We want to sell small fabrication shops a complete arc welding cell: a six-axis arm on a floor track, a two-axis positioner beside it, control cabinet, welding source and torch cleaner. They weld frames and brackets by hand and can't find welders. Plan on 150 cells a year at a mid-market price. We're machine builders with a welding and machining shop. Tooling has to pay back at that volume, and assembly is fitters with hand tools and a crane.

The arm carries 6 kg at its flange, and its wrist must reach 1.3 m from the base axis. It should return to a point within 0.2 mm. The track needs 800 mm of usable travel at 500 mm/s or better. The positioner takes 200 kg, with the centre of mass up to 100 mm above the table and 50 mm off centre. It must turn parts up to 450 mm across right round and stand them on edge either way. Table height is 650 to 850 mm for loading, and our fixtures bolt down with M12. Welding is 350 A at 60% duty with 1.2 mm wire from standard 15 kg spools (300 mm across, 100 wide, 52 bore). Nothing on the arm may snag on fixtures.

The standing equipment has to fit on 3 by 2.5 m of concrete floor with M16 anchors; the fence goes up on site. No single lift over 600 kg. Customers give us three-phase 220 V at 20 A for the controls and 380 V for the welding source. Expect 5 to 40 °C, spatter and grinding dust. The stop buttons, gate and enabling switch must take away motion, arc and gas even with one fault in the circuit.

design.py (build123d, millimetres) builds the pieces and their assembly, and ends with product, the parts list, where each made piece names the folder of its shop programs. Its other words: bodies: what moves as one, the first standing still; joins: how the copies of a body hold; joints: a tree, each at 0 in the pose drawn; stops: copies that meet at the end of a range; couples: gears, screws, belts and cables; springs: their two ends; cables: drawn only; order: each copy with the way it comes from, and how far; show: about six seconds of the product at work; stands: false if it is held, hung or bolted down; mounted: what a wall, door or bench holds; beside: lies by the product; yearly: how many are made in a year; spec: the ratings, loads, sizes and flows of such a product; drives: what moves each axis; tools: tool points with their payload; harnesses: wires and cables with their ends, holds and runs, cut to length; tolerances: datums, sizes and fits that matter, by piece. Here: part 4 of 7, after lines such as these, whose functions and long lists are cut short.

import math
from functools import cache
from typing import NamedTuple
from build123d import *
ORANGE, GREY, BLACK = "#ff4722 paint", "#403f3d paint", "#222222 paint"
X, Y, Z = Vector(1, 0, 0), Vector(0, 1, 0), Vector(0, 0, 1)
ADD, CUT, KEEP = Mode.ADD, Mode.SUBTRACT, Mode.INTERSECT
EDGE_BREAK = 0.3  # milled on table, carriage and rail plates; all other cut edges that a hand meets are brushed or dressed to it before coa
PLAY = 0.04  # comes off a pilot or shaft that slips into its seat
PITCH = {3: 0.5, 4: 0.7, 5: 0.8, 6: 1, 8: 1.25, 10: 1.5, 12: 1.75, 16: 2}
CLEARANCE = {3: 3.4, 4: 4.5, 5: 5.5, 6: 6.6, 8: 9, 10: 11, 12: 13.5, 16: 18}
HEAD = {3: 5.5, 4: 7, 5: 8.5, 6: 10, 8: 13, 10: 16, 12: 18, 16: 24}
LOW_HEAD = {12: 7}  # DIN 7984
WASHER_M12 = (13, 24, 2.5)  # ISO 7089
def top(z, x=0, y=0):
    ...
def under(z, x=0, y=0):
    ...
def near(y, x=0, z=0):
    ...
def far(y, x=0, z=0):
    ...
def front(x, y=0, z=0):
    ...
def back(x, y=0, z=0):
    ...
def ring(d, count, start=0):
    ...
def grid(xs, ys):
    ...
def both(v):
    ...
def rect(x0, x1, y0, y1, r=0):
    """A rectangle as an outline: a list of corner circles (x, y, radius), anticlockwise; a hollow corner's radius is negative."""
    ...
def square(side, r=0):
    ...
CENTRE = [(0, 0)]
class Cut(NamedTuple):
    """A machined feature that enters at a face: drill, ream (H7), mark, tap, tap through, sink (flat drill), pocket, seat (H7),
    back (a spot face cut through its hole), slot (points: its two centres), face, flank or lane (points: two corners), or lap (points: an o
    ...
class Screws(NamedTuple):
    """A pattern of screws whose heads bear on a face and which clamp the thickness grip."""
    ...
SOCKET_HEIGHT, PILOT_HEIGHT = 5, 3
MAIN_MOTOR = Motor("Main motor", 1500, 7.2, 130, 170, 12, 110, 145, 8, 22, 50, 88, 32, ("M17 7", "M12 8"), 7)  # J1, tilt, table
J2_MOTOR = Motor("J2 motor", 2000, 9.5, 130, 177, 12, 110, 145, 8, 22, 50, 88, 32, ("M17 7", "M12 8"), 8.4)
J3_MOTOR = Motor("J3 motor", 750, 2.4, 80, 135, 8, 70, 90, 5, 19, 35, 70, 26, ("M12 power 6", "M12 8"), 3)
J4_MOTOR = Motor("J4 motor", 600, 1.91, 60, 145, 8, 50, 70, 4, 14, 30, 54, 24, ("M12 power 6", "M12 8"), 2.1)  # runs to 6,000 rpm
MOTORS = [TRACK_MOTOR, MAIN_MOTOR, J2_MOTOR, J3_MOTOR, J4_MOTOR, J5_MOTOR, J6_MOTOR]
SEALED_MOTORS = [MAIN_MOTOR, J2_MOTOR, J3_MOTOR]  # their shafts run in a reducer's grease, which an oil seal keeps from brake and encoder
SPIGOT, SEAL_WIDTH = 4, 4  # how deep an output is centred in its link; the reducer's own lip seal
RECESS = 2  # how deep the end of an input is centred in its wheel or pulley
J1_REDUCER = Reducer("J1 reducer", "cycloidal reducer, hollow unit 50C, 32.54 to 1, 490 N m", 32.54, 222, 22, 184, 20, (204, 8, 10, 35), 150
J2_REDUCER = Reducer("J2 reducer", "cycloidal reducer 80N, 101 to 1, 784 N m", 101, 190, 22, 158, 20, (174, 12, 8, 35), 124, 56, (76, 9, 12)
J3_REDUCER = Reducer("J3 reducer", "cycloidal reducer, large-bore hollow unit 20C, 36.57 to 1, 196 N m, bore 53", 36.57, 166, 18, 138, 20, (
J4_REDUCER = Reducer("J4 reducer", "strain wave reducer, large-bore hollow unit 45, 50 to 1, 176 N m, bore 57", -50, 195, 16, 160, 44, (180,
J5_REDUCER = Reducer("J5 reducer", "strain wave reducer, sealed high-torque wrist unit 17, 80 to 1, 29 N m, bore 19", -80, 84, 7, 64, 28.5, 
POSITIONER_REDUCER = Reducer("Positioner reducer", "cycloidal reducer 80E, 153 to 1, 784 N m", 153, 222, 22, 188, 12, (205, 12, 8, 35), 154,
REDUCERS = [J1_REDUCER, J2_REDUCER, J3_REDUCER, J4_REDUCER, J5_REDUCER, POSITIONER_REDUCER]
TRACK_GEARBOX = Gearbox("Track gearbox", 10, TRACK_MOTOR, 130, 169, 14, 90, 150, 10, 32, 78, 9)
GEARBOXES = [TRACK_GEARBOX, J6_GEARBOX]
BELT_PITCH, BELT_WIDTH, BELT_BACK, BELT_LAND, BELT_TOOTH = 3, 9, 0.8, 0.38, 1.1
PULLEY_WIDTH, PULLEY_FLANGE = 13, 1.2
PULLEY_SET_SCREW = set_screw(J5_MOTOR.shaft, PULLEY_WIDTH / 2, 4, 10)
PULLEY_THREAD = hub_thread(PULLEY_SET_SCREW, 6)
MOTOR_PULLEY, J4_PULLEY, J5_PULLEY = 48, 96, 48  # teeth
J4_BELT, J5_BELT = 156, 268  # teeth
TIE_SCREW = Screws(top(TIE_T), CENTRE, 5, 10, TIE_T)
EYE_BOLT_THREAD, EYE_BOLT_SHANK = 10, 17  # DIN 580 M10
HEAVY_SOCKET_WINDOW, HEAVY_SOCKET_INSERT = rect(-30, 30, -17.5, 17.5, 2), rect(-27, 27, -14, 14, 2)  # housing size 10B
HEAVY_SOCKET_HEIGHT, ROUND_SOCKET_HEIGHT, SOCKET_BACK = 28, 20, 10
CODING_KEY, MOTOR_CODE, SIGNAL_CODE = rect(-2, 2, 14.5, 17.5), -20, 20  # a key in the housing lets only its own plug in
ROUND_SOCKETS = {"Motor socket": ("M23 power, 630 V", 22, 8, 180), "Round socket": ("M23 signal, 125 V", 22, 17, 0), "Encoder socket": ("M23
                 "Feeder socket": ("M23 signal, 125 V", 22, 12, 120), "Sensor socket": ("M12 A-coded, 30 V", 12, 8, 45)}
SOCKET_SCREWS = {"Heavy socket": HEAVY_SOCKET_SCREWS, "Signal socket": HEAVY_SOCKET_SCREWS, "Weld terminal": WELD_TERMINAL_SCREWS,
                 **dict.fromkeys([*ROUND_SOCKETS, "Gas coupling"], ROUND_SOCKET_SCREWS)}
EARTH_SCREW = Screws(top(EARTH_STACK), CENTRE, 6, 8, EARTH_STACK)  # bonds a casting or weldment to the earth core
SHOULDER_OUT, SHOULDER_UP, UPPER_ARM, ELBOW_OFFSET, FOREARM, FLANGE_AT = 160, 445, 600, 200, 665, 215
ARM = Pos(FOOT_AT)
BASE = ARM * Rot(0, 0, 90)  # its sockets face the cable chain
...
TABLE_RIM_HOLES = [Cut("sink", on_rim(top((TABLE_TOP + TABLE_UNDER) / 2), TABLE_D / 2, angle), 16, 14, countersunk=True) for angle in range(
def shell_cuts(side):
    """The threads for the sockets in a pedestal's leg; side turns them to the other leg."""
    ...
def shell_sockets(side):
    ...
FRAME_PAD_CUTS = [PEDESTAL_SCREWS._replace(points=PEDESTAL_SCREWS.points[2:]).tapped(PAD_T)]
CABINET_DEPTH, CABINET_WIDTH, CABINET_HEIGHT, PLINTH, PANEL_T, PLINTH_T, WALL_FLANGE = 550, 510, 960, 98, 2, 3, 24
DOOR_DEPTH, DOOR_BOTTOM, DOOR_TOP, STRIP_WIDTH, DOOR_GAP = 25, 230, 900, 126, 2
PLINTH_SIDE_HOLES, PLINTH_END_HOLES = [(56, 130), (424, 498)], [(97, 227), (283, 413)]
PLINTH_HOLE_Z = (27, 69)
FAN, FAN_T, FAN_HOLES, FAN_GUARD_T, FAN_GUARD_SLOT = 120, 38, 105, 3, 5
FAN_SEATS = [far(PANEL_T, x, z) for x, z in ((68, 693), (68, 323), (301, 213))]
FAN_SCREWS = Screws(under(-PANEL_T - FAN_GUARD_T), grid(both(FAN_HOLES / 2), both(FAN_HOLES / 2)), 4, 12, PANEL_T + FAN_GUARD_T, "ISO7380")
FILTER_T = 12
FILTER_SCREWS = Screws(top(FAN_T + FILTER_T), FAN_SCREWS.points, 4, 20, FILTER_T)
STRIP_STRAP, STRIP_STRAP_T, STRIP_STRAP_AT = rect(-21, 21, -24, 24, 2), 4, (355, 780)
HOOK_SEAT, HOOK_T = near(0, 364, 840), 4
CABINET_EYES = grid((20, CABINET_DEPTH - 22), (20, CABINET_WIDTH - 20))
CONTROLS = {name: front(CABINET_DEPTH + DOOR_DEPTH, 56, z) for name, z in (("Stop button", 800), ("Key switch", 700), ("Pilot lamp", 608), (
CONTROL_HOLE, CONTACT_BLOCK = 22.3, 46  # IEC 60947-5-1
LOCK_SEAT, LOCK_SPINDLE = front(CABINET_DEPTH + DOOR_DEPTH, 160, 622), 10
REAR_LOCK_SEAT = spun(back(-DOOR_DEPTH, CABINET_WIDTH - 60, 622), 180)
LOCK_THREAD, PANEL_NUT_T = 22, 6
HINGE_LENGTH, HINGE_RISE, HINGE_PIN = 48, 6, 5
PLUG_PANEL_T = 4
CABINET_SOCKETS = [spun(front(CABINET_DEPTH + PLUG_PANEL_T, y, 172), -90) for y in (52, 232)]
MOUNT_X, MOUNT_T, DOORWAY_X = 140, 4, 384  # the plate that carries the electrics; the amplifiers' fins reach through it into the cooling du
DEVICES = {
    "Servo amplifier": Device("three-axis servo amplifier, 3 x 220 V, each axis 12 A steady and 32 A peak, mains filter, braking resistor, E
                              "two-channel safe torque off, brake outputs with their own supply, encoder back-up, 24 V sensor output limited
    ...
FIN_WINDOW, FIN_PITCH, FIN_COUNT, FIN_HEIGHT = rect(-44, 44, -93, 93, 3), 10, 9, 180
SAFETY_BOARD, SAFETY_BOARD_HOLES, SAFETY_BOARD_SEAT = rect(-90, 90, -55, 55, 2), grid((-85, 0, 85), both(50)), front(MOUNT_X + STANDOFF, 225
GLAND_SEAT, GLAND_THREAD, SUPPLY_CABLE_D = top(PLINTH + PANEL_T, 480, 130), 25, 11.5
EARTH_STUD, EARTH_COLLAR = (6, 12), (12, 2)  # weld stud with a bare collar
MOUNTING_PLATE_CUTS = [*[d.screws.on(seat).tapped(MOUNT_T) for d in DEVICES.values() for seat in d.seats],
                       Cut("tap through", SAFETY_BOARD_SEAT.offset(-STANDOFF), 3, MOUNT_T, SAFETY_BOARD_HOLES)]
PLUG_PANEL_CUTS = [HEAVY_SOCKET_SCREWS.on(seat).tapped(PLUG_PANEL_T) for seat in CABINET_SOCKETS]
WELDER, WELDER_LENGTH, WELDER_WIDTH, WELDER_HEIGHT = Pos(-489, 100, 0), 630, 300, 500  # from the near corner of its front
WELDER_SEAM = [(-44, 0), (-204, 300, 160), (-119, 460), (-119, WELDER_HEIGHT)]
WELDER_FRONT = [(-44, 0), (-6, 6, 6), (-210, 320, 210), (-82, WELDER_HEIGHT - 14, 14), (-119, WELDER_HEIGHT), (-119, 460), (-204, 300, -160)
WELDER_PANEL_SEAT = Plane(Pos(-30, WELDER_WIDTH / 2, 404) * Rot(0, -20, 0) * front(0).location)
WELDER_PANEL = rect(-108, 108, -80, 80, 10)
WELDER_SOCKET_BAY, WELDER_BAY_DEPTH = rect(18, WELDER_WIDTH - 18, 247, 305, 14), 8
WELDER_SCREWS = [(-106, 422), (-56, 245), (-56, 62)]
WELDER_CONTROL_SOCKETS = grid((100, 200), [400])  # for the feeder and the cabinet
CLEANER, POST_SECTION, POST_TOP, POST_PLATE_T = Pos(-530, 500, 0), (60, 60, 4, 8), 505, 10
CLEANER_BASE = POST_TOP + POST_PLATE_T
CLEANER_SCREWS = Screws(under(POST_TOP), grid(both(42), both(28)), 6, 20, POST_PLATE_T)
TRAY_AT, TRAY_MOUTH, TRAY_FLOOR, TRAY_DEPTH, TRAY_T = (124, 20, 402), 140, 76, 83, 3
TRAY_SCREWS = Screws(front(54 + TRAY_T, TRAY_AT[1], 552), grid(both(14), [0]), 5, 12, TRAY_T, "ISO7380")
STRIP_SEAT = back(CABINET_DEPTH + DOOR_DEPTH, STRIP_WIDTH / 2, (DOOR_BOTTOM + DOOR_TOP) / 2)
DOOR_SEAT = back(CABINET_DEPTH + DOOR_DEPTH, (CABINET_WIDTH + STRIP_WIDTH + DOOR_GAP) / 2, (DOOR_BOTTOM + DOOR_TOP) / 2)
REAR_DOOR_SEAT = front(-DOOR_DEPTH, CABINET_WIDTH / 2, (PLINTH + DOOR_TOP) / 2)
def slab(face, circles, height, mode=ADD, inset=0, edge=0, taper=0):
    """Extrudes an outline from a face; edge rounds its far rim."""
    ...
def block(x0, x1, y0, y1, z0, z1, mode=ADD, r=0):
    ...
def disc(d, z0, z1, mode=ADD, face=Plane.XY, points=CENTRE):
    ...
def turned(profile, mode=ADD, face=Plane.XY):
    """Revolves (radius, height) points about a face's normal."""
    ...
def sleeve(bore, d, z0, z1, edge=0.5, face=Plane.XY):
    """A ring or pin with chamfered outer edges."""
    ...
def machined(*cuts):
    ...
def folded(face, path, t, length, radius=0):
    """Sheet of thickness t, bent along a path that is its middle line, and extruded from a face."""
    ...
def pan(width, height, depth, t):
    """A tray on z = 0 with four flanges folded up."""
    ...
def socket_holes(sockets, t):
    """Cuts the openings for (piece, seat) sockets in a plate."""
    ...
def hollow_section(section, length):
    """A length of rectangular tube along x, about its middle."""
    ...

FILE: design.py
# ---------------------------------------------------------------- feeder, spool and torch


def make_feeder_tray():
    start, end, height = FEEDER_TRAY
    side, floor = FEEDER_HALF + FEEDER_TRAY_T / 2, FEEDER_PAD + FEEDER_TRAY_T / 2
    with BuildPart() as tray:
        folded(front(start), [(-side, height), (-side, floor), (side, floor), (side, height)], FEEDER_TRAY_T, end - start)
        slab(top(FEEDER_PAD), FEEDER_TRAY_NOTCH, height, CUT)
        machined(FEEDER_TRAY_SCREWS.clear(), *[screws.clear() for screws in FEEDER_SCREWS])
    return tray.part


def make_wire_feeder():
    with BuildPart() as feeder:
        slab(near(FEEDER_HALF), FEEDER, 2 * FEEDER_HALF)
        slab(near(-FEEDER_HALF), rect(-150, -14, 130, 228, 8), 3, edge=2)  # door over the four rolls
        turned([(11, 0), (19, 0), (19, 5), (17, 7), (11, 7)], face=near(-FEEDER_HALF - 3, -72, 168))  # its catch
        block(-170, -150, -FEEDER_HALF, -20, 176, 244, r=4)
        turned([(0, 240), (5, 240), (5, 262), (9, 264), (9, 293), (0, 293)], face=top(0, -160, -46))  # roll pressure screw
        turned([(0, FEEDER_INLET), (9, FEEDER_INLET), (9, -176), (13, -174), (13, -100), (18, -100), (18, 6), (13, 8), (13, FEEDER_OUTLET), (0, FEEDER_OUTLET)], face=front(0, 0, ELBOW_OFFSET))
        slab(near(16), [(-74, 240), (-8, 240), (-14, 264, 6), (-40, 262, 6)], 32)  # gas valve
        disc(7, 0, 2, face=near(-FEEDER_HALF), points=grid((-146, -100, -54), [236]))  # screws of the case
        disc(9, 0, 6, face=near(-FEEDER_HALF), points=grid([-22], (146, 200)))  # pivots of the pressure arms
        disc(21, -SOCKET_HEIGHT, 0, face=FEEDER_SOCKET)
        slab(near(FEEDER_HALF), FEEDER_TERMINALS, -FEEDER_TERMINALS_OUT)
        machined(*[screws.tapped() for screws in FEEDER_SCREWS])
    return feeder.part


def make_spool_foot():
    with BuildPart() as foot:
        disc(SPOOL_PAD_D, 0, SPOOL_FOOT_T)
        Hole(5)  # vents the tube while it is welded
        machined(SPOOL_FOOT_SCREWS.clear())
    return foot.part


def make_spool_tube():
    d, wall = SPOOL_TUBE
    with BuildPart() as tube:
        disc(d, 0, SPOOL_TUBE_LENGTH)
        Hole(d / 2 - wall)
    return tube.part


def make_spool_post():
    with BuildPart() as post:
        slab(near(SPOOL_POST_Y), SPOOL_POST, -SPOOL_POST_T)
        machined(*SPOOL_POST_CUTS)
    return post.part


def make_spool_hub():
    with BuildPart() as hub:
        sleeve(0, SPOOL_D, SPOOL_HUB_SHOULDER - 1 - SPOOL_COVER_T, SPOOL_HUB_SHOULDER - 1)  # guard
        sleeve(0, 80, 0, SPOOL_HUB_SHOULDER)
        sleeve(0, SPOOL_BORE - 0.3, 1, SPOOL_HUB_LENGTH, 1)
        machined(SPOOL_HUB_SCREWS.tapped(), SPOOL_KNOB_THREAD)
    return hub.part


def make_spool_knob():
    with BuildPart() as knob:
        sleeve(0, 70, 0, 14, 3)
        disc(SPOOL_KNOB_THREAD.d, -18, 0)
        disc(14, 0, 14, CUT, points=ring(76, 8))
    return knob.part


def make_wire_spool():
    r, bore, w = SPOOL_D / 2, SPOOL_BORE / 2, SPOOL_WIDTH
    with BuildPart() as spool:
        turned([(bore, 0), (r, 0), (r, 5), (r - 12, 5), (r - 12, w - 5), (r, w - 5), (r, w), (100, w), (100, 8), (bore + 6, 8), (bore + 6, w), (bore, w)])
    return spool.part


def make_spool_cover():
    with BuildPart() as cover:
        disc(SPOOL_COVER_D, -76, SPOOL_COVER_T)
        fillet(cover.edges().sort_by(Axis.Z)[-1], 14)
        offset(amount=-SPOOL_COVER_T, openings=cover.faces().sort_by(Axis.Z)[0])
        Hole(CLEARANCE[SPOOL_KNOB_THREAD.d] / 2)
        slab(Plane(Rot(0, 0, WIRE_SLOT_ANGLE) * front(0).location), WIRE_SLOT, SPOOL_COVER_D, CUT)
    return cover.part


def make_wire_guide():
    with BuildPart() as guide:
        block(-17, 17, -13, 13, 0, 58, r=4)
        sleeve(0, 18, WIRE_GUIDE_IN[0], WIRE_GUIDE_OUT[0], 2, front(0, 0, WIRE_GUIDE_OUT[2]))
        disc(3, -30, 40, CUT, front(0, 0, WIRE_GUIDE_OUT[2]))
        machined(WIRE_GUIDE_SCREWS.tapped())
    return guide.part


def make_torch_mount():
    """The collision switch's housing, and the swivel that reaches back through the hollow flange."""
    with BuildPart() as mount:
        turned([(0, TORCH_INLET), (13, TORCH_INLET), (13, 205), (FLANGE_BORE / 2 - PLAY, 208), (FLANGE_BORE / 2 - PLAY, FLANGE_AT), (FLANGE_D / 2, FLANGE_AT),
                (FLANGE_D / 2, 238), (34, 242), (0, 242)], face=front(0))
        machined(TORCH_SCREWS.clear(), TORCH_SCREWS.sunk(10), *TORCH_DOWEL.slotted_mates())
    return mount.part


def make_torch_body():
    with BuildPart() as body:
        turned([(0, 242), (14, 242), (14, 300), (18, 304), (18, 362), (0, 362)], face=front(0))
    return body.part


def make_torch_clamp():
    with BuildPart() as clamp:
        block(242, 298, -15, 15, -36, -14, r=4)
        disc(7, 242, 299, face=front(0, 0, 17.5))
        sleeve(28, 44, 276, 296, 1, front(0))
        disc(8, 0, 2, face=near(-15), points=grid((268, 288), [-27]))  # clamp screws
    return clamp.part


def make_torch_neck():
    with BuildPart() as neck:
        turned([(0, 362), (21, 362), (22, 376), (19, 379), (22, 382), (20, 400), (15, 404), (14, 424), (NECK_D / 2, 428), (NECK_D / 2, NECK_BEND_AT), (0, NECK_BEND_AT)], face=front(0))
        with BuildSketch(front(NECK_BEND_AT)):
            Circle(NECK_D / 2)
        revolve(axis=Axis((NECK_BEND_AT, 0, -NECK_RADIUS), Y), revolution_arc=NECK_ANGLE)
        disc(NECK_D, -NECK_TAIL, 0, face=NOZZLE_SEAT)
    return neck.part


def make_torch_nozzle():
    with BuildPart() as nozzle:
        turned([(0, 0), (10.5, 0), (10.5, NOZZLE - 22), (9, NOZZLE), (8, NOZZLE), (8, 50), (3.5, 50), (3, NOZZLE - 2), (0.6, NOZZLE - 2), (0.6, NOZZLE + STICK_OUT), (0, NOZZLE + STICK_OUT)], face=NOZZLE_SEAT)
    return nozzle.part


# ---------------------------------------------------------------- positioner


def make_frame_beam():
    return hollow_section(BEAM_SECTION, FRAME_LENGTH)


def make_frame_cross_member():
    return hollow_section(CROSS_SECTION, 2 * FRAME_BEAM_X - BEAM_SECTION[0])


def make_frame_end_cap():
    with BuildPart() as cap:
        slab(near(SHELL_T / 2), rect(*both(BEAM_SECTION[0] / 2), *both(BEAM_SECTION[1] / 2), BEAM_SECTION[3]), SHELL_T)
    return cap.part


def make_frame_foot():
    with BuildPart() as foot:
        slab(Plane.XY, FRAME_FOOT, SOLE_T)
        disc(CLEARANCE[16], 0, SOLE_T, CUT, points=[FRAME_ANCHOR])
    return foot.part


def make_frame_gusset():
    with BuildPart() as gusset:
        slab(near(GUSSET_T / 2), FRAME_GUSSET, GUSSET_T)
    return gusset.part


def make_frame_pad():
    with BuildPart() as pad:
        block(107, 210, *both(PEDESTAL_FOOT_HALF), BEAM_TOP, BEAM_TOP + PAD_T, r=2)
        machined(*FRAME_PAD_CUTS)
    return pad.part


def make_pedestal_foot():
    with BuildPart() as foot:
        block(-210, 210, *both(PEDESTAL_FOOT_HALF), PEDESTAL_BASE - PAD_T, PEDESTAL_BASE, r=2)
        machined(PEDESTAL_SCREWS.clear())
    return foot.part


def pedestal_shell(side):
    inner, rim = PEDESTAL_R - SHELL_T, PEDESTAL_OUT + SHELL_T
    with BuildPart() as shell:
        slab(near(rim), [(inner, PEDESTAL_BASE), *PEDESTAL_FRONT[1:], PEDESTAL_FRONT[0], (-inner, PEDESTAL_BASE), (0, TILT_AXIS, -inner)], -200)
        slab(front(-PEDESTAL_R - 1), [(rim, PEDESTAL_BASE), (PEDESTAL_IN + PEDESTAL_FLARE, PEDESTAL_BASE), (PEDESTAL_IN, PEDESTAL_WAIST), (PEDESTAL_IN - HEAD_T, PEDESTAL_WAIST),
                                      (PEDESTAL_IN - HEAD_T, 800), (rim, 800)], 2 * PEDESTAL_R + 2, KEEP)
        socket_holes(zip(SHELL_PIECES, shell_sockets(side)), SHELL_T)
        machined(*shell_cuts(side))
    return shell.part


def make_drive_shell():
    return pedestal_shell(-1)


def make_idler_shell():
    return pedestal_shell(1)


def pedestal_head(cuts):
    with BuildPart() as head:
        slab(near(PEDESTAL_IN), PEDESTAL_HEAD, HEAD_T)
        machined(*cuts)
    return head.part


def make_drive_head():
    return pedestal_head(DRIVE_HEAD_CUTS)


def make_idler_head():
    return pedestal_head(IDLER_HEAD_CUTS)


def make_pedestal_apron():
    with BuildPart() as apron:
        slab(near(0), APRON, SHELL_T)
    return apron.part


def make_pedestal_rim():
    with BuildPart() as rim:
        slab(near(PEDESTAL_OUT), PEDESTAL_FRONT, -SHELL_T)
        for window in PEDESTAL_WINDOWS:
            slab(near(PEDESTAL_OUT), window, -SHELL_T, CUT)
        machined(UPPER_LID_SCREWS.tapped(SHELL_T), LOWER_LID_SCREWS.tapped(SHELL_T))
    return rim.part


def upper_lid(opening):
    with BuildPart() as lid:
        slab(near(PEDESTAL_OUT), PEDESTAL_HEAD, LID_T)
        if opening:
            disc(opening, 0, LID_T, CUT, near(PEDESTAL_OUT, 0, TILT_AXIS))
        machined(UPPER_LID_SCREWS.clear())
    return lid.part


def make_drive_lid():
    return upper_lid(CAP_D - 2 * LID_T)


def make_idler_lid():
    return upper_lid(0)


def make_lower_lid():
    with BuildPart() as lid:
        slab(near(PEDESTAL_OUT), LOWER_LID, LID_T)
        machined(LOWER_LID_SCREWS.clear())
    return lid.part


def make_cap_shell():
    with BuildPart() as shell:
        disc(CAP_D, 0, CAP_LENGTH - LID_T)
        Hole(CAP_D / 2 - LID_T)
    return shell.part


def make_cap_end():
    with BuildPart() as end:
        disc(CAP_D, 0, LID_T)
    return end.part


def make_idler_bearing_outer():
    bore, d, width = IDLER_BEARING
    with BuildPart() as race:
        sleeve(bore, d, 0, width)
        with Locations((0, 0, width / 2)):
            Sphere(IDLER_RACE / 2, mode=CUT)
    return race.part


def make_idler_bearing_inner():
    """The inner ring with its balls and cage."""
    bore, d, width = IDLER_BEARING
    with BuildPart() as race:
        sleeve(bore, d, 0, width)
        with Locations((0, 0, width / 2)):
            Sphere(IDLER_RACE / 2 - 0.05, mode=KEEP)
    return race.part


def make_bearing_cap():
    with BuildPart() as cap:
        disc(BEARING_CAP[1], 0, BEARING_CAP_T)
        Hole(BEARING_CAP[0] / 2)
        machined(BEARING_CAP_SCREWS.clear())
    return cap.part


def make_cradle_cheek():
    with BuildPart() as cheek:
        slab(near(-CRADLE_Y), rect(*both(CRADLE_X), CRADLE_BOTTOM, CRADLE_TOP), -CHEEK_T)
        machined(*CRADLE_CHEEK_CUTS)
    return cheek.part

def make_cradle_end():
    with BuildPart() as end:
        slab(front(CRADLE_X), CRADLE_END, CRADLE_END_T)
        slab(front(CRADLE_X), CRADLE_WINDOW, CRADLE_END_T, CUT)
        machined(CRADLE_LID_SCREWS.tapped(CRADLE_END_T))
    return end.part


def make_cradle_deck():
    with BuildPart() as deck:
        block(*both(CRADLE_X), *both(CRADLE_Y - CHEEK_T), CRADLE_DECK - HEAD_T, CRADLE_DECK)
        machined(*CRADLE_DECK_CUTS)
    return deck.part


def make_cradle_floor():
    with BuildPart() as floor:
        block(*both(CRADLE_X), *both(CRADLE_Y - CHEEK_T), CRADLE_BOTTOM, CRADLE_BOTTOM + SHELL_T)
        disc(DRIVER_HOLE, CRADLE_BOTTOM, CRADLE_BOTTOM + SHELL_T, CUT, points=MAIN_MOTOR.screws(0).points + DRIVE_PORTS)
    return floor.part


def make_tilt_block():
    with BuildPart() as stop:
        slab(Plane.XY, TILT_BLOCK, TILT_BLOCK_T)
    return stop.part


def make_cradle_lid():
    with BuildPart() as lid:
        slab(front(CRADLE_X + CRADLE_END_T), CRADLE_LID, LID_T)
        machined(CRADLE_LID_SCREWS.clear())
    return lid.part


def make_tilt_hub():
    with BuildPart() as hub:
        turned(TILT_HUB)
        machined(*TILT_HUB_CUTS)
    return hub.part


def make_trunnion():
    with BuildPart() as trunnion:
        turned(TRUNNION)
        machined(TRUNNION_SCREWS.clear())
    return trunnion.part


def make_insulator():
    with BuildPart() as insulator:
        disc(INSULATOR_D - 0.1, CRADLE_TOP, CRADLE_TOP + INSULATOR_T)
        machined(*INSULATOR_CUTS)
    return insulator.part


def make_insulating_bush():
    with BuildPart() as bush:
        turned(INSULATING_BUSH)
    return bush.part


def make_table():
    with BuildPart() as table:
        sleeve(0, TABLE_D, TABLE_UNDER, TABLE_TOP, EDGE_BREAK)
        machined(*TABLE_CUTS, *TABLE_RIM_HOLES)
    return table.part


def make_screw_cap():
    with BuildPart() as cap:
        sleeve(0, SCREW_WELL + SCREW_CAP_SQUEEZE, 0, SCREW_CAP_HEIGHT)
        disc(HEAD[TABLE_SCREWS.m] + 1, 0, LOW_HEAD[TABLE_SCREWS.m], CUT)
    return cap.part


def make_contact_ring():
    bore, d, t = CONTACT_RING
    with BuildPart() as track:
        disc(d, 0, t)
        Hole(bore / 2)
        machined(CONTACT_RING_SCREWS.clear())
    return track.part


def make_contact_holder():
    with BuildPart() as holder:
        turned(CONTACT_HOLDER)
    return holder.part


def make_contact_pin():
    with BuildPart() as pin:
        turned(CONTACT_PIN)
        machined(CONTACT_SCREW.tapped())
    return pin.part


def make_contact_spring():
    with BuildPart() as spring:
        disc(CONTACT_SPRING["outer"], 0, CONTACT_SPRING["fitted_length"])
        Hole(CONTACT_SPRING["outer"] / 2 - CONTACT_SPRING["wire"])
    return spring.part


# ---------------------------------------------------------------- control cabinet


def plinth_plate(start, end, holes):
    with BuildPart() as plate:
        slab(near(PLINTH_T), rect(start, end, 0, PLINTH), PLINTH_T)
        for hole in holes:
            slab(near(PLINTH_T), rect(*hole, *PLINTH_HOLE_Z, 10), PLINTH_T, CUT)
    return plate.part


def make_plinth_side():
    return plinth_plate(0, CABINET_DEPTH, PLINTH_SIDE_HOLES)


def make_plinth_end():
    return plinth_plate(PLINTH_T, CABINET_WIDTH - PLINTH_T, PLINTH_END_HOLES)


def make_cabinet_floor():
    with BuildPart() as floor:
        block(0, CABINET_DEPTH, 0, CABINET_WIDTH, PLINTH, PLINTH + PANEL_T)
        disc(GLAND_THREAD + 0.3, -PANEL_T, 0, CUT, GLAND_SEAT)
    return floor.part


def cabinet_wall(fans):
    rear, fore = PANEL_T / 2, CABINET_DEPTH - PANEL_T / 2
    with BuildPart() as wall:
        folded(top(PLINTH + PANEL_T), [(rear, WALL_FLANGE), (rear, rear), (fore, rear), (fore, WALL_FLANGE)], PANEL_T, CABINET_HEIGHT - PLINTH - 2 * PANEL_T)
        for seat in fans:
            disc(FAN - 5, -PANEL_T, 0, CUT, seat)
            machined(FAN_SCREWS.on(seat).clear())
    return wall.part


def make_fan_wall():
    return cabinet_wall(FAN_SEATS)


def make_plain_wall():
    return cabinet_wall([])


def make_cabinet_roof():
    with BuildPart() as roof:
        block(-DOOR_DEPTH, CABINET_DEPTH + DOOR_DEPTH, 0, CABINET_WIDTH, CABINET_HEIGHT - PANEL_T, CABINET_HEIGHT, r=4)
        disc(CLEARANCE[EYE_BOLT_THREAD], 0, CABINET_HEIGHT, CUT, points=CABINET_EYES)
    return roof.part


def cabinet_pan(width, height, holes=()):
    """A door or fixed panel, face down about its middle."""
    with BuildPart() as panel:
        pan(width, height, DOOR_DEPTH, PANEL_T)
        if holes:
            disc(CONTROL_HOLE, 0, PANEL_T, CUT, points=holes)
    return panel.part


def make_cabinet_header():
    return cabinet_pan(CABINET_WIDTH, CABINET_HEIGHT - PANEL_T - DOOR_TOP - DOOR_GAP)


def make_control_strip():
    return cabinet_pan(STRIP_WIDTH, DOOR_TOP - DOOR_BOTTOM, [tuple(STRIP_SEAT.to_local_coords(seat.origin))[:2] for seat in CONTROLS.values()])


def make_cabinet_door():
    return cabinet_pan(CABINET_WIDTH - STRIP_WIDTH - DOOR_GAP, DOOR_TOP - DOOR_BOTTOM, [tuple(DOOR_SEAT.to_local_coords(LOCK_SEAT.origin))[:2]])


def make_rear_door():
    return cabinet_pan(CABINET_WIDTH, DOOR_TOP - PLINTH, [tuple(REAR_DOOR_SEAT.to_local_coords(REAR_LOCK_SEAT.origin))[:2]])


def make_plug_panel():
    with BuildPart() as panel:
        slab(front(CABINET_DEPTH), rect(4, CABINET_WIDTH - 4, PLINTH + PANEL_T, DOOR_BOTTOM - DOOR_GAP, 2), PLUG_PANEL_T)
        for seat in CABINET_SOCKETS:
            slab(seat, HEAVY_SOCKET_WINDOW, -PLUG_PANEL_T, CUT)
        machined(*PLUG_PANEL_CUTS)
    return panel.part


def make_mounting_plate():
    with BuildPart() as plate:
        slab(front(MOUNT_X), rect(PANEL_T, CABINET_WIDTH - PANEL_T, PLINTH + 20, CABINET_HEIGHT - 24), -MOUNT_T)
        for seat in DEVICES["Servo amplifier"].seats:
            slab(seat, FIN_WINDOW, -MOUNT_T, CUT)
        machined(*MOUNTING_PLATE_CUTS)
    return plate.part


def make_cable_hook():
    with BuildPart() as hook:
        folded(front(-14), [(24, HOOK_T / 2), (-16, HOOK_T / 2), (-16, 36), (2, 52)], HOOK_T, 28)
    return hook.part


def make_fan():
    with BuildPart() as fan:
        slab(Plane.XY, square(FAN, 6), FAN_T)
        disc(FAN - 5, 0, FAN_T, CUT)
        sleeve(0, 44, 3, FAN_T, 2)
        with Locations((0, 0, FAN_T - 1.5)), PolarLocations(40, 4, 45):
            Box(42, 5, 3)
        with Locations((0, 0, 17)), PolarLocations(37, 7):
            Box(34, 28, 1.6, rotation=(40, 0, 0))
        machined(FAN_SCREWS.tapped(), FILTER_SCREWS.tapped())
    return fan.part


def make_fan_guard():
    with BuildPart() as guard:
        with BuildSketch(FAN_SCREWS.face):
            for r in range(57, 20, -7):
                Circle(r)
                Circle(r - FAN_GUARD_SLOT, mode=CUT)
            for angle in both(45):
                Rectangle(FAN, 3, rotation=angle, mode=CUT)
        slots = extrude(amount=-FAN_GUARD_T, mode=Mode.PRIVATE)
        slab(FAN_SCREWS.face, square(FAN, 4), -FAN_GUARD_T)
        add(slots, mode=CUT)
        machined(FAN_SCREWS.clear())
    return guard.part


def make_air_filter():
    """A mat in its frame."""
    with BuildPart() as cassette:
        slab(top(FAN_T), square(FAN, 6), FILTER_T)
        for z in (FAN_T, FAN_T + FILTER_T - 2):
            disc(FAN - 5, z, z + 2, CUT)
        machined(FILTER_SCREWS.clear())
    return cassette.part


def make_strip_strap():
    with BuildPart() as strap:
        slab(Plane.XY, STRIP_STRAP, STRIP_STRAP_T)
    return strap.part


def panel_control(profile, plate=0):
    """A 22 mm control: its head in front of the panel, its neck through it."""
    with BuildPart() as control:
        turned([(0, -PANEL_T), (11, -PANEL_T), (11, 0), *profile])
        if plate:
            slab(Plane.XY, square(plate, 5), 12, edge=2)
    return control.part


def make_stop_button():
    return panel_control([(15, 0), (15, 12), (11, 14), (11, 24), (20, 26), (20, 34), (14, 39), (0, 40)])


def make_key_switch():
    return panel_control([(20, 0), (20, 1.5), (15, 1.5), (14, 14), (8, 14), (8, 20), (0, 20)])


def make_pilot_lamp():
    return panel_control([(14, 0), (14, 4), (10, 9), (0, 11)])


def make_main_switch():
    return panel_control([(11, 12), (0, 12)], 68)


def make_switch_knob():
    with BuildPart() as knob:
        sleeve(0, 62, 12, 30, 3)
        block(-7, 7, -30, 30, 29, 48, r=5)
    return knob.part


def make_contact_block():
    with BuildPart() as contacts:
        block(-18, 18, -22, 22, -PANEL_T - CONTACT_BLOCK, -PANEL_T, r=3)
    return contacts.part


def make_lock_case():
    with BuildPart() as case:
        slab(Plane.XY, rect(-14, 14, -132, 16, 6), 7, edge=3)
        disc(LOCK_THREAD, -14, 0)
        Hole(LOCK_SPINDLE / 2 + 0.05)
    return case.part


def make_lock_lever():
    with BuildPart() as lever:
        slab(top(7), rect(-10, 10, -124, 11, 6), 9, edge=3)
        disc(LOCK_SPINDLE, -DOOR_DEPTH - 8, 7)
    return lever.part


def make_lock_cam():
    with BuildPart() as cam:
        slab(Plane.XY, [(0, 0, 11), (-42, 0, 8)], -3)
        Hole(LOCK_SPINDLE / 2)
    return cam.part


def make_hinge_leaf():
    axis = near(0, 0, HINGE_RISE)
    with BuildPart() as leaf:
        block(1, 20, *both(HINGE_LENGTH / 2), 0, 4, r=2)
        sleeve(0, 11, *both(HINGE_LENGTH / 2), 1, axis)
        block(-8, 8, *both(HINGE_LENGTH / 4 + 0.05), 0, 14, CUT)
        disc(HINGE_PIN, *both(HINGE_LENGTH), CUT, axis)
    return leaf.part


def make_hinge_flap():
    axis = near(0, 0, HINGE_RISE)
    with BuildPart() as flap:
        block(-22, -7, *both(HINGE_LENGTH / 2), 0, 4, r=2)
        block(-8, -1, *both(HINGE_LENGTH / 4), 0, 4)
        disc(11, *both(HINGE_LENGTH / 4), face=axis)
        disc(HINGE_PIN + 0.1, *both(HINGE_LENGTH), CUT, axis)
    return flap.part


def make_hinge_pin():
    with BuildPart() as pin:
        sleeve(0, HINGE_PIN, *both(HINGE_LENGTH / 2), face=near(0, 0, HINGE_RISE))
    return pin.part


def make_earth_stud():
    with BuildPart() as stud:
        for d, height in (EARTH_STUD, EARTH_COLLAR):
            disc(d, 0, height)
    return stud.part


def make_heavy_plug(code):
    with BuildPart() as plug:
        block(-31.8, 31.8, -16.8, 16.8, HEAVY_SOCKET_HEIGHT - 11, HEAVY_SOCKET_HEIGHT + 1, r=3)
        slab(Plane.XY, HEAVY_SOCKET_INSERT, HEAVY_SOCKET_HEIGHT, CUT)
        slab(top(0, code), CODING_KEY, HEAVY_SOCKET_HEIGHT, CUT, -0.6)
        hood = [(-31, HEAVY_SOCKET_HEIGHT + 6, 6), (42, HEAVY_SOCKET_HEIGHT + 6, 6), (90, 66, 6), (34, 108, 6), (-31, 52, 6)]
        for side in both(24):
            slab(near(0), hood, side, edge=4)
        slab(near(28), [(-14, 38, 5), (52, 84, 5)], 56)  # locking lever
    return plug.part


def make_device(device):
    half, high = device.width / 2, device.height / 2
    with BuildPart() as unit:
        slab(Plane.XY, rect(-half, half, -high, high, 3), device.depth, edge=2)
        block(-12, 12, -high - 12, high + 12, 0, 3, r=3)
        with Locations((0, 0, device.depth)), GridLocations(0, 8, 1, 4):  # vents
            Box(0.6 * device.width, 3, 4, mode=CUT)
        if device.fins:
            with Locations((0, 0, -device.fins / 2)), GridLocations(FIN_PITCH, 0, FIN_COUNT, 1):
                Box(2, FIN_HEIGHT, device.fins)
        machined(device.screws.clear())
    return unit.part


def make_cable_gland():
    with BuildPart() as gland:
        slab(Plane.XY, ring(34, 6), 6)
        sleeve(0, GLAND_THREAD, -10, 12)
        sleeve(0, 30, 10, 30, 4)
        Hole(SUPPLY_CABLE_D / 2)
    return gland.part


def make_safety_board():
    with BuildPart() as board:
        slab(Plane.XY, SAFETY_BOARD, BOARD_T)
        disc(3.2, 0, BOARD_T, CUT, points=SAFETY_BOARD_HOLES)
    return board.part


# ---------------------------------------------------------------- welder, pendant and torch cleaner


def make_welder_case():
    with BuildPart() as case:
        slab(near(WELDER_WIDTH - 3), [(-WELDER_LENGTH, 10), (-44, 10), *WELDER_SEAM[1:], (12 - WELDER_LENGTH, WELDER_HEIGHT - 12, 12)], WELDER_WIDTH - 6)
        block(20 - WELDER_LENGTH, 80 - WELDER_LENGTH, 10, WELDER_WIDTH - 10, 0, 10, r=8)
        with Locations([(x, y, 207) for x, y in grid((-143, -480), (3, WELDER_WIDTH - 3))]), Locations([(0, 0, 14.2 * (k - 11)) for k in range(23)]):  # louvres
            Box(120, 12, 7, mode=CUT)
        for side in (near(3), near(WELDER_WIDTH)):  # screws along the seam
            disc(10, 0, 3, face=side, points=WELDER_SCREWS)
        disc(26, 0, 14, face=front(-WELDER_LENGTH - 14), points=WELDER_CONTROL_SOCKETS)
    return case.part


def make_welder_front():
    with BuildPart() as fascia:
        slab(near(WELDER_WIDTH), WELDER_FRONT, WELDER_WIDTH)
        slab(front(-112), [(0, 490), (WELDER_WIDTH, 490), (WELDER_WIDTH - 34, 536, 26), (WELDER_WIDTH / 2, 470, 100), (34, 536, 26)], 30)  # carrying handle
        slab(front(-113), rect(44, WELDER_WIDTH - 44, WELDER_HEIGHT + 1, 542, 12), 32, CUT)
        slab(WELDER_PANEL_SEAT, WELDER_PANEL, 40, CUT)
        slab(front(0), WELDER_SOCKET_BAY, -WELDER_BAY_DEPTH, CUT)
        with Locations(front(0, WELDER_WIDTH / 2, 136)), GridLocations(48, 17, 5, 12):  # air grille
            Box(42, 10, 16, mode=CUT)
    return fascia.part


def make_welder_panel():
    with BuildPart() as panel:
        slab(WELDER_PANEL_SEAT, WELDER_PANEL, 2)
        slab(WELDER_PANEL_SEAT, rect(-88, -4, 34, 62, 3), 3.5)  # display
        disc(40, 0, 16, face=WELDER_PANEL_SEAT, points=[(52, 30)])
        disc(16, 0, 5, face=WELDER_PANEL_SEAT, points=grid((-66, -26, 26, 66), [-60]))
    return panel.part


def make_welder_socket():
    with BuildPart() as socket:
        turned([(0, 0), (22, 0), (22, 20), (19, 24), (6.5, 24), (6.5, 3), (0, 3)])
    return socket.part


def make_pendant():
    with BuildPart() as pendant:
        shape = [(-86, -42, 30), (86, -42, 30), (90, 40, 28), (-90, 40, 28)]
        slab(front(-12), shape, 12, edge=7)
        slab(front(-12), shape, -26, edge=16)
        slab(front(-20), [(-92, -24, 20), (-88, 52, 26)], -40, edge=14)  # grip with the enabling switch
        slab(front(0), rect(-80, 62, -48, 48, 3), -2, CUT)
        disc(11, -1, 2, face=front(0), points=grid((-94, 76, 94), range(-40, 41, 16)))  # menu and jog keys
        slab(front(-34), [(20, 60, 8), (104, 56, 8), (104, 84, 10), (50, 80, 8)], 26, edge=4)
        turned([(0, -10), (9, -10), (9, 4), (15, 6), (15, 14), (0, 17)], face=front(0, 92, 80))  # emergency stop
        turned([(0, -124), (5, -124), (9, -66), (0, -66)], face=top(0, -18, -78))  # cable boot
    return pendant.part


def make_pendant_screen():
    with BuildPart() as screen:
        slab(front(-2), rect(-80, 62, -48, 48, 3), 1.5)
    return screen.part


def make_cleaner_post():
    return hollow_section(POST_SECTION, POST_TOP - POST_PLATE_T)


def make_post_foot():
    with BuildPart() as foot:
        slab(Plane.XY, square(170, 6), POST_PLATE_T)
        disc(CLEARANCE[16], 0, POST_PLATE_T, CUT, points=grid(both(62), both(62)) + CENTRE)
    return foot.part


def make_post_head():
    with BuildPart() as head:
        block(-60, 54, -46, 46, POST_TOP, CLEANER_BASE, r=3)
        machined(CLEANER_SCREWS.clear())
    return head.part


def make_cleaner_body():
    with BuildPart() as body:
        block(-50, 54, -38, 42, CLEANER_BASE, 600, r=2)
        block(-52, 84, -42, 42, 593, 860, r=4)  # valves and air motor
        block(0, 2, -43, -41, 600, 706, CUT)
        disc(9, -6, 0, CUT, near(-42), [(1, 830), (1, 810), (1, 790), (1, 770), (-30, 800)])
        disc(6, -6, 0, CUT, near(-42), grid((-40, -20), [784]))
        disc(6, -6, 0, CUT, near(-38), grid((30, 46), [570]))
        disc(16, -8, 0, CUT, near(-38), [(-32, 548), (-40, 580)])  # air and signal ports
        block(80, 184, -18, 88, 640, 806, r=2)  # wire cutter and sprayer
        block(88, 186, -22, 90, 680, 790, r=2)
        block(182, 188, -22, 92, 627, 802, r=1)
        block(140, 176, -18, -12, 793, 806, CUT)
        disc(6, -6, 0, CUT, near(-18), [(100, 798), (100, 655), (150, 655)])
        disc(7, 0, 2, face=front(188), points=grid((-10, 80), [760]))  # screws of the guard
        block(176, 188, -22, 92, 621, 628, r=1)  # its lip
        block(-58, 54, -44, 44, CLEANER_BASE, CLEANER_BASE + 8, r=3)  # foot flange
        sleeve(0, 16, 616, 641, 1, top(0, 128, 24))  # sprayer
        machined(CLEANER_SCREWS.tapped(), TRAY_SCREWS.tapped())
    return body.part


def make_cleaner_clamp():
    with BuildPart() as clamp:
        sleeve(0, 52, 0, 20, 3, near(-42, 76, 832))  # clamp cylinder
        block(84, 122, -44, 20, 806, 858, r=3)
        disc(24, 812, 858, CUT, points=[(104, -8)])  # takes the nozzle
        turned([(0, 810), (7.5, 810), (7.5, 846), (4.5, 846), (4.5, 826), (0, 826)], face=top(0, 104, -8))  # reamer
        turned([(0, 856), (4, 856), (4, 872), (0, 882)], face=top(0, 92, -34))  # reference pin
    return clamp.part


def make_cleaner_spindle():
    with BuildPart() as spindle:
        turned([(0, 562), (5, 562), (5, 586), (11, 588), (11, 616), (16, 618), (16, 640), (0, 640)], face=top(0, 102, 0))
    return spindle.part


def make_catch_tray():
    """Four sides folded up from the floor; the rear one runs on up the cleaner."""
    x, y, z = TRAY_AT
    low, high, floor, mouth = z + TRAY_T / 2, z + TRAY_DEPTH, TRAY_FLOOR / 2, TRAY_MOUTH / 2 - TRAY_T / 2
    slope = Vector(mouth - floor, 0, high - low)
    side = Plane((floor, 0, low), Y, Y.cross(slope)).offset(-TRAY_T / 2)
    relief = 2 * TRAY_T
    half = [(floor - 1, relief + 1), (mouth - 4, slope.length - 3)]
    with BuildPart() as tray:
        for turn in (0, 90, 180, 270):
            place = Pos(x, y) * Rot(0, 0, turn)
            folded(Plane(place * near(floor - relief).location), [(0, low), (floor, low), (mouth, high)] + [(mouth, 566)] * (turn == 180), TRAY_T, TRAY_FLOOR - 2 * relief)
            slab(Plane(place * side.location), half + [(-a, b) for a, b in half[::-1]], TRAY_T)
        machined(TRAY_SCREWS.clear())
    return tray.part


# ---------------------------------------------------------------- places, bodies and order of assembly

PIECES, PLACES, BODIES, JOINS = {}, {}, {"ground": []}, []
HERE = Location()
SCREW_KINDS = {"ISO4762": "Cap", "ISO7380": "Button", "ISO4026": "Set", "DIN7984": "Low head"}


def xyz(v):
    return [round(c, 4) for c in Vector(v)]


def point(frame, *p):
    return xyz((Location(frame) * Pos(*p)).position)


def heading(frame, way=Z):
    return xyz((Location(frame) * Pos(way)).position - Location(frame).position)


def threads(*cuts):
    return [{"male": False, "d": c.d, "pitch": PITCH[c.d], "from": point(c.face, x, y, 0), "to": point(c.face, x, y, -c.depth)} for c in cuts for x, y in c.points]


def male(d, end, pitch=0):
    """An outside thread along z, from the origin."""
    return {"male": True, "d": d, "pitch": pitch or PITCH[d], "from": [0, 0, 0], "to": [0, 0, end]}


def made(material, finish, *names):
    for name in names:
        PIECES[name] = {"folder": name.lower().replace(" ", "_"), "material": material, "finish": finish}


def bought(name, what, material, finish, grams=0, **more):
    PIECES[name] = {"bought": what, "material": material, "finish": finish, **({"grams": round(grams, 1)} if grams else {}), **more}


def placed(piece, body, place):
    """Adds a copy of a piece to a body, and gives its name."""
    PLACES.setdefault(piece, []).append(Location(place))
    name = f"{piece}-{len(PLACES[piece])}"
    BODIES.setdefault(body, []).append(name)
    return name


def join(how, first, *others):
    JOINS.extend([other, first, how] for other in others)


def copies(piece, shape):
    return [place * shape for place in PLACES[piece]]


class Bench:
    """The steps that build one sub-assembly. Places and ways are given in the frame of the link being worked on."""

    def __init__(self, name, body, frame=HERE):
        self.name, self.steps = name, []
        self.work_on(body, frame)

    def work_on(self, body, frame):
        self.body, self.frame = body, frame

    def step(self, names, way, travel=250, out=(), **more):
        """out: the further moves that lead out of a housing."""
        if out:
            more["path"] = [heading(self.frame, move) for move in (way * travel, *out)]
        elif self.steps and "in_place" not in more:
            more |= {"from": heading(self.frame, way), "travel": travel}
        self.steps.append({"put": names, **more})
        return names

    def put(self, piece, *places, way=None, body=None, **more):
        """Copies of one piece; they come from the way that their seat looks, unless another is given."""
        places = places or [HERE]
        names = [placed(piece, body or self.body, self.frame * Location(p)) for p in places]
        return self.step(names, way or Vector(heading(places[0])), **more)

    def unit(self, parts, place, way, **more):
        """The (piece, body) or (piece, body, shift) parts of one bought unit."""
        return self.step([placed(p[0], p[1], self.frame * Location(place) * (p[2] if p[2:] else HERE)) for p in parts], way, **more)

    def screw(self, screws, *seats, **more):
        name = f"{SCREW_KINDS[screws.standard]} screw M{screws.m}x{screws.length}"
        PIECES.setdefault(name, {"bought": f"{screws.standard} M{screws.m}x{screws.length}", "finish": "blackened steel"})
        return self.put(name, *[p for seat in seats or [HERE] for p in screws.on(seat).places()], **{"travel": screws.length + 5} | more)

    def screw_on_washers(self, screws, seat=HERE):
        PIECES["Washer M12"] = {"bought": "ISO7089 M12", "finish": "blackened steel"}
        self.put("Washer M12", *[place * Pos(0, 0, -WASHER_M12[2]) for place in screws.on(seat).places()], travel=screws.length)
        return self.screw(screws, seat)

    def dowel(self, dowels, into, seat=HERE, kind="Dowel", how="press", **more):
        name = f"{kind} {dowels.d}x{dowels.length}"
        PIECES.setdefault(name, {"bought": f"ISO2338 {dowels.d}x{dowels.length}"})
        join(how, into, *self.put(name, *dowels.on(seat).places(), travel=dowels.length, **more))

    def fit(self, other, way, **more):
        self.steps.append({"group": other.name, "steps": other.steps})
        self.step(["@" + other.name], way, **more)


for m in MOTORS:
    what = f"AC servo motor 220 V {m.watts} W, {m.torque} N m, {m.side} flange, with 24 V spring brake and 23-bit absolute encoder"
    if m in SEALED_MOTORS:
        what += ", oil seal on the shaft"
        bought(f"{m.name} seal", what, "rubber FKM", "black rubber")
    bought(f"{m.name} stator", what, "electrical steel", "#3c3c3c paint", 680 * m.kg)
    bought(f"{m.name} rotor", what, "alloy steel", "bright steel")
    bought(f"{m.name} brake", what, "steel", "zinc steel")
    bought(f"{m.name} encoder", what, "aluminium", "#3c3c3c paint", 40 * m.kg)
    bought(f"{m.name} bearing", what, "bearing steel", "ground steel")
for r in REDUCERS:
    bought(f"{r.name} case", r.what, "alloy steel", "blackened steel" if r is POSITIONER_REDUCER else ORANGE, 440 * r.kg)
    bought(f"{r.name} output", r.what, "alloy steel", "grey steel", 440 * r.kg, threads=threads(r.out_threads))
    bought(f"{r.name} input", r.what, "alloy steel", "bright steel", threads=threads(r.in_threads) if r.in_bolts else [])
    bought(f"{r.name} main bearing", r.what, "bearing steel", "ground steel")
    bought(f"{r.name} seal", r.what, "rubber FKM", "black rubber")
for g in GEARBOXES:
    what = f"planetary gearbox {g.side}, {g.ratio} to 1, backlash under 3 arcmin"
    tapped = [c for c in (g.motor_screws.tapped(), GEARBOX_FIXING[g.name]) if c.kind != "drill"]
    bought(f"{g.name} case", what, "alloy steel", ORANGE if g is TRACK_GEARBOX else "grey steel", 700 * g.kg, threads=threads(*tapped))
    bought(f"{g.name} output", what, "alloy steel", "bright steel", threads=threads(*SHAFT_END_THREADS[g.name]))
    bought(f"{g.name} input", what, "alloy steel", "bright steel")
bought("Motor pulley", f"timing pulley HTD 3M, {MOTOR_PULLEY} teeth, 9 mm belt, bore 14, keyway", "aluminium 6061", "aluminium", 50, threads=threads(PULLEY_THREAD))
bought("J4 pulley", f"timing pulley HTD 3M, {J4_PULLEY} teeth, 9 mm belt, bore 57, recessed and bolted", "aluminium 6061", "aluminium", 120)
bought("J5 pulley", f"timing pulley HTD 3M, {J5_PULLEY} teeth, 9 mm belt, bore 19, recessed and bolted", "aluminium 6061", "aluminium", 42)
for name, teeth in (("J4 belt", J4_BELT), ("J5 belt", J5_BELT)):
    bought(name, f"timing belt round-tooth 3 mm, 9 wide, endless, {teeth * BELT_PITCH} long, {teeth} teeth", "rubber", "black rubber", 0.06 * teeth, flexible=True)
bought("Eye bolt", "lifting eye bolt DIN 580 M10", "steel", "zinc steel", threads=[male(EYE_BOLT_THREAD, -EYE_BOLT_SHANK)])
for name, (series, shell, count, key_angle) in ROUND_SOCKETS.items():
    bought(name, f"flange socket {series}, {count} solder contacts, keyed at {key_angle} degrees", "brass", "nickel", 2 * shell)
MOTOR_CONTACTS, SIGNAL_CONTACTS = 44, 75
HEAVY = "heavy-duty connector 10B with locking lever, modular, 400 V, 8 contacts of 16 A and 36 of 10 A, coded for motors"  # the 2 kW motors take the larger ones
SIGNAL = f"heavy-duty connector 10B with locking lever, modular, 50 V, {SIGNAL_CONTACTS} contacts of 4 A, coded for signals"
bought("Heavy socket", HEAVY, "aluminium", "#8c8e90 paint", 180)
bought("Signal socket", SIGNAL, "aluminium", "#8c8e90 paint", 180)
TERMINAL = "insulated feed-through terminal for welding cable, to 120 mm2, 400 A"
bought("Weld terminal", TERMINAL, "brass", "brass", 65)
bought("Weld terminal body", TERMINAL, "PA6-GF30", "black plastic", 25)
bought("Gas coupling", "flanged bulkhead coupling, push-in 6 mm on both sides", "brass", "nickel", 30)
bought("Earth washer", "serrated lock washer DIN 6798 A 6.4", "steel", "zinc steel")
made("mild steel S235", "zinc steel", "Motor plate", "J4 motor plate", "Tie bracket")


def put_motor(bench, motor, seat, axis, **more):
    """Gives the copies: stator, rotor, brake, encoder, two bearings, and the oil seal if it has one."""
    _, width, rear, _ = motor.inside
    parts = [(f"{motor.name} {part}", f"{axis} rotor" if part == "rotor" else bench.body) for part in ("stator", "rotor", "brake", "encoder")]
    parts += [(f"{motor.name} bearing", bench.body, Pos(0, 0, z)) for z in (-2 - width, rear)]
    parts += [(f"{motor.name} seal", bench.body, Pos(0, 0, PILOT_HEIGHT - SEAL_WIDTH))] * (motor in SEALED_MOTORS)
    SERVOS[axis] = motor, bench.frame * seat.location, bench.body, bench.unit(parts, seat, -seat.z_dir, **more)
    return SERVOS[axis][3]


def put_reducer(bench, unit, seat, out_body, in_body, keyed=0):
    """Screws a reducer's case to the link on the bench. Gives the copies: case, output, input, seal and bearings."""
    parts = [(f"{unit.name} case", bench.body), (f"{unit.name} output", out_body), (f"{unit.name} input", in_body, Rot(0, 0, keyed))]
    parts += [(f"{unit.name} seal", bench.body, under(unit.race[2]).location)]
    parts += [(f"{unit.name} main bearing", bench.body, Pos(0, 0, z)) for z in unit.bearing_heights]
    names = bench.unit(parts, seat, seat.z_dir)
    bench.screw(unit.case_screws, seat)
    return names


def put_gearbox(bench, box, seat, axis):
    parts = [(f"{box.name} case", bench.body), (f"{box.name} output", f"{axis} pinion"), (f"{box.name} input", f"{axis} rotor")]
    return bench.unit(parts, seat, -seat.z_dir)


def motor_with_wheel(link, motor, seat, axis, wheel, place, screw, plate=None):
    """A motor with a pinion or pulley keyed and set-screwed to its shaft, and with its slotted plate if it drives a belt."""
    bench = Bench(f"{axis} motor", link.body, link.frame)
    put_motor(bench, motor, seat, axis)
    if plate:
        bench.put(plate, seat)
        bench.screw(motor.screws(12), seat)
    bench.put(wheel, seat.location * place, way=seat.z_dir, body=f"{axis} rotor")
    bench.screw(screw, seat.location * place, body=f"{axis} rotor")
    return bench


def put_ties(bench, seats, **more):
    for name, seat in seats.items():
        TIES[name] = bench.put("Tie bracket", seat, **more)[0], bench.frame * seat.location
        bench.screw(TIE_SCREW, seat, **more)


def put_socket(bench, piece, seat):
    parts = [piece] + ["Weld terminal body"] * (piece == "Weld terminal")
    names = bench.unit([(part, bench.body) for part in parts], seat, seat.z_dir)
    bench.screw(SOCKET_SCREWS[piece], seat)
    return names[0]


def put_earth(bench, name, seat):
    bench.put("Earth washer", seat, travel=150)
    BONDS[name] = bench.screw(EARTH_SCREW, seat, travel=150)[0], bench.frame * seat.location


def put_stops(bench, *seats):
    for screw, buffer in zip(bench.screw(STOP_SCREW, *seats), bench.put("Stop sleeve", *seats)):
        join("press", screw, buffer)

SERVOS, TIES, BONDS = {}, {}, {}

# The arm
made("cast iron", ORANGE, "Base", "Turret")
made("aluminium A356", ORANGE, "Upper arm", "Elbow housing", "Forearm", "Wrist")
made("PC-ABS V0", ORANGE, "Hood", "J3 cover", "Elbow cover", "Forearm cover", "Wrist cap")
made("mild steel S235", ORANGE, "Socket plate", "Cable eye")
made("steel DC01", ORANGE, "Battery lid", "J2 cover")
made("aluminium 6061-T6", ORANGE, "Elbow plate", "Wrist nose")
made("alloy steel 42CrMo4", "blackened steel", "J1 pinion", "J1 wheel", "J3 pinion", "J3 wheel", "J6 pinion", "J6 scissor gear", "J6 wheel")
made("spring steel", "bright steel", "Scissor spring")
made("steel C45", "nickel", "Tool flange", "J1 tube", "J3 tube", "J4 tube")
made("acetal (POM)", "white plastic", "J1 liner", "J3 liner", "J5 tube")
made("FR4", "green", "Battery board")
bought("Large tube seal", "rotary shaft seal 55 x 72 x 8, type A, nbr", "rubber NBR", "black rubber", 22)
bought("Small tube seal", "rotary shaft seal 52 x 68 x 8, type A, nbr", "rubber NBR", "black rubber", 20)
bought("Felt ring", "felt ring 56 x 66 x 2, self-adhesive", "felt", "grey felt")
bought("Lead grommet", "oblong cable grommet 72 x 36, slit, for a 7 mm cable", "rubber NBR", "black rubber")
bought("Cap grommet", "oblong cable grommet 18 x 14, slit, for an 8 mm cable", "silicone", "black rubber")
bought("Eye grommet", "cable grommet, bore 26, for a 32 hole in 3 mm sheet", "rubber NBR", "black rubber")
bought("Stop sleeve", "polyurethane buffer sleeve 24 x 34 x 16, 90 Shore A", "rubber", "#e8542c plastic")
bought("Scissor washer", "shaft end washer 4.3 x 22 x 1.5, hardened", "steel", "blackened steel")
bought("Spring pin 3x6", "coiled spring pin ISO 8750, 3 x 6", "spring steel", "bright steel")
bought("J6 bearing outer", "bolted crossed roller bearing 35 x 95 x 15, sealed", "bearing steel", "ground steel", 380)
bought("J6 bearing inner", "bolted crossed roller bearing 35 x 95 x 15, sealed", "bearing steel", "ground steel", 240, threads=threads(*J6_RACE_THREADS))
bought("Standoff", "hexagon standoff M3 x 8, male and female", "brass", "nickel", 1.6, threads=[male(3, -3), *threads(Cut("tap", top(STANDOFF), 3, STANDOFF - 2))])


def put_board(bench, board, seat, holes, **more):
    bench.put("Standoff", *[seat.location * Pos(x, y, -STANDOFF) for x, y in holes], **more)
    bench.put(board, seat, **more)
    bench.screw(Screws(top(BOARD_T), holes, 3, 6, BOARD_T), seat, travel=60, **more)


def put_wheel(bench, wheel, gear, unit, seat, phase, screws, body):
    bench.put(wheel, seat.location * Pos(0, 0, RECESS - unit.in_z - gear.width) * Rot(0, 0, phase), way=-seat.z_dir, body=body)
    bench.screw(screws, seat, body=body)


def geared_reducer(link, unit, seat, out_body, axis, wheel, gear, phase, screws):
    """A hollow reducer gets its centre wheel on the bench, and is then screwed into its link."""
    bench = Bench(f"{axis} reducer", link.body, link.frame)
    put_reducer(bench, unit, seat, out_body, f"{axis} input")
    case_screws = bench.steps.pop()
    put_wheel(bench, wheel, gear, unit, seat, phase, screws, f"{axis} input")
    link.fit(bench, seat.z_dir)
    link.steps.append(case_screws)


base = Bench("base", "carriage", BASE)
base.put("Base")
join("press", "Base-1", *base.put("J1 tube", top(DECK_TOP - SPIGOT - COLLAR)))
put_ties(base, BASE_TIES)
put_earth(base, "base", BASE_EARTH)
base.put("Socket plate", way=-X)
base.screw(SOCKET_PLATE_SCREWS)
ARM_POWER, ARM_SIGNAL, ARM_SENSOR, ARM_WELD, ARM_GAS = [put_socket(base, piece, seat) for piece, seat in ARM_SOCKETS.items()]
cells = Bench("battery lid", "carriage", BASE)
cells.put("Battery lid")
put_board(cells, "Battery board", BATTERY_BOARD_SEAT, BATTERY_BOARD_HOLES)
base.fit(cells, Z)
base.screw(BATTERY_LID_SCREWS)

arm = Bench("arm", "turret", ARM)
arm.put("Turret")
join("press", "Turret-1", *arm.put("Large tube seal", under(200 + LARGE_SEAL[2])))
geared_reducer(arm, J1_REDUCER, J1_SEAT, "carriage", "J1", "J1 wheel", J1_WHEEL, J1_PHASE, J1_WHEEL_SCREWS)
put_stops(arm, J1_STOP_SEAT)
arm.fit(base, -Z)
arm.screw(J1_OUT_SCREWS, body="carriage")
for mouth in (under(DECK_UNDER), top(DECK_TOP - SPIGOT - COLLAR + J1_TUBE[2])):
    join("snap", "J1 tube-1", *arm.put("J1 liner", mouth, body="carriage"))
arm.fit(motor_with_wheel(arm, MAIN_MOTOR, J1_MOTOR_SEAT, "J1", "J1 pinion", under(MAIN_MOTOR.shaft_length).location, J1_SET_SCREW), Z)
arm.screw(MAIN_MOTOR.screws(25), J1_MOTOR_SEAT)
for mouth, _ in J1_GREASE_PORTS + J2_GREASE_PORTS:
    arm.screw(GREASE_PLUG, mouth)
put_ties(arm, TURRET_TIES)
put_stops(arm, *J2_STOPS)
put_reducer(arm, J2_REDUCER, J2_SEAT, "upper arm", "J2 rotor", keyed=-90)
put_motor(arm, J2_MOTOR, J2_MOTOR_SEAT, "J2")
arm.screw(J2_MOTOR.screws(25), J2_MOTOR_SEAT)

upper = Bench("upper arm", "upper arm", UPPER)
upper.put("Upper arm")
join("press", "Upper arm-1", *upper.put("J3 tube", far(J3_DISC_FACE - SPIGOT - COLLAR, 0, UPPER_ARM)))
put_ties(upper, UPPER_TIES)
put_earth(upper, "upper", UPPER_EARTH)
arm.work_on("upper arm", UPPER)
arm.fit(upper, -Y)
arm.screw_on_washers(J2_OUT_SCREWS)

elbow = Bench("elbow", "elbow", ELBOW)
elbow.put("Elbow housing")
join("press", "Elbow housing-1", *elbow.put("Small tube seal", near(15 + SMALL_SEAL[2])))
geared_reducer(elbow, J3_REDUCER, J3_SEAT, "upper arm", "J3", "J3 wheel", J3_WHEEL, J3_PHASE, J3_WHEEL_SCREWS)
elbow.fit(motor_with_wheel(elbow, J3_MOTOR, J3_MOTOR_SEAT, "J3", "J3 pinion", under(J3_MOTOR.shaft_length).location, J3_SET_SCREW), Y)
elbow.screw(J3_MOTOR.screws(20), J3_MOTOR_SEAT)
for mouth, _ in J3_GREASE_PORTS:
    elbow.screw(GREASE_PLUG, mouth)
put_ties(elbow, ELBOW_TIES)
put_stops(elbow, J3_STOP)
put_reducer(elbow, J4_REDUCER, J4_SEAT, "forearm", "J4 input")
J4_BELT_PLANE = J4_SEAT.offset(RECESS - J4_REDUCER.in_z - PULLEY_WIDTH)
elbow.put("J4 pulley", J4_BELT_PLANE, way=-X, body="J4 input")
elbow.screw(J4_PULLEY_SCREWS, J4_SEAT, body="J4 input")
elbow.put("J4 belt", J4_BELT_PLANE, in_place="wound")  # both belts are endless: laid slack over the pulleys, then tensioned by the motor plate
elbow.put("Elbow plate", way=-X)
elbow.screw(ELBOW_PLATE_SCREWS)
join("press", "Elbow plate-1", *elbow.put("Large tube seal", back(DRUM_BACK, 0, ELBOW_OFFSET)))
elbow.fit(motor_with_wheel(elbow, J4_MOTOR, J4_MOTOR_SEAT, "J4", "Motor pulley", Pos(0, 0, J4_BELT_PLANE.origin.X - J4_MOTOR_SEAT.origin.X), PULLEY_SET_SCREW, "J4 motor plate"), -X)
elbow.screw(J4_PLATE_SCREWS)
arm.fit(elbow, Y)
arm.screw(J3_OUT_SCREWS)
for mouth in (J3_OUT_SCREWS.face, far(J3_DISC_FACE - SPIGOT - COLLAR + J3_TUBE[2], 0, UPPER_ARM)):
    join("snap", "J3 tube-1", *arm.put("J3 liner", mouth))

fore = Bench("forearm", "forearm", FORE)
fore.put("Forearm")
join("press", "Forearm-1", *fore.put("J4 tube", back(FOREARM_ROOT + SPIGOT + COLLAR)))
put_ties(fore, FOREARM_TIES)
arm.work_on("forearm", FORE)
arm.fit(fore, X)
arm.screw(J4_OUT_SCREWS)
put_reducer(arm, J5_REDUCER, J5_SEAT, "wrist", "J5 input")
J5_BELT_PLANE = J5_SEAT.offset(RECESS - J5_REDUCER.in_z - PULLEY_WIDTH)
arm.put("J5 pulley", J5_BELT_PLANE, way=-Y, body="J5 input")
arm.screw(J5_PULLEY_SCREWS, J5_SEAT, body="J5 input")
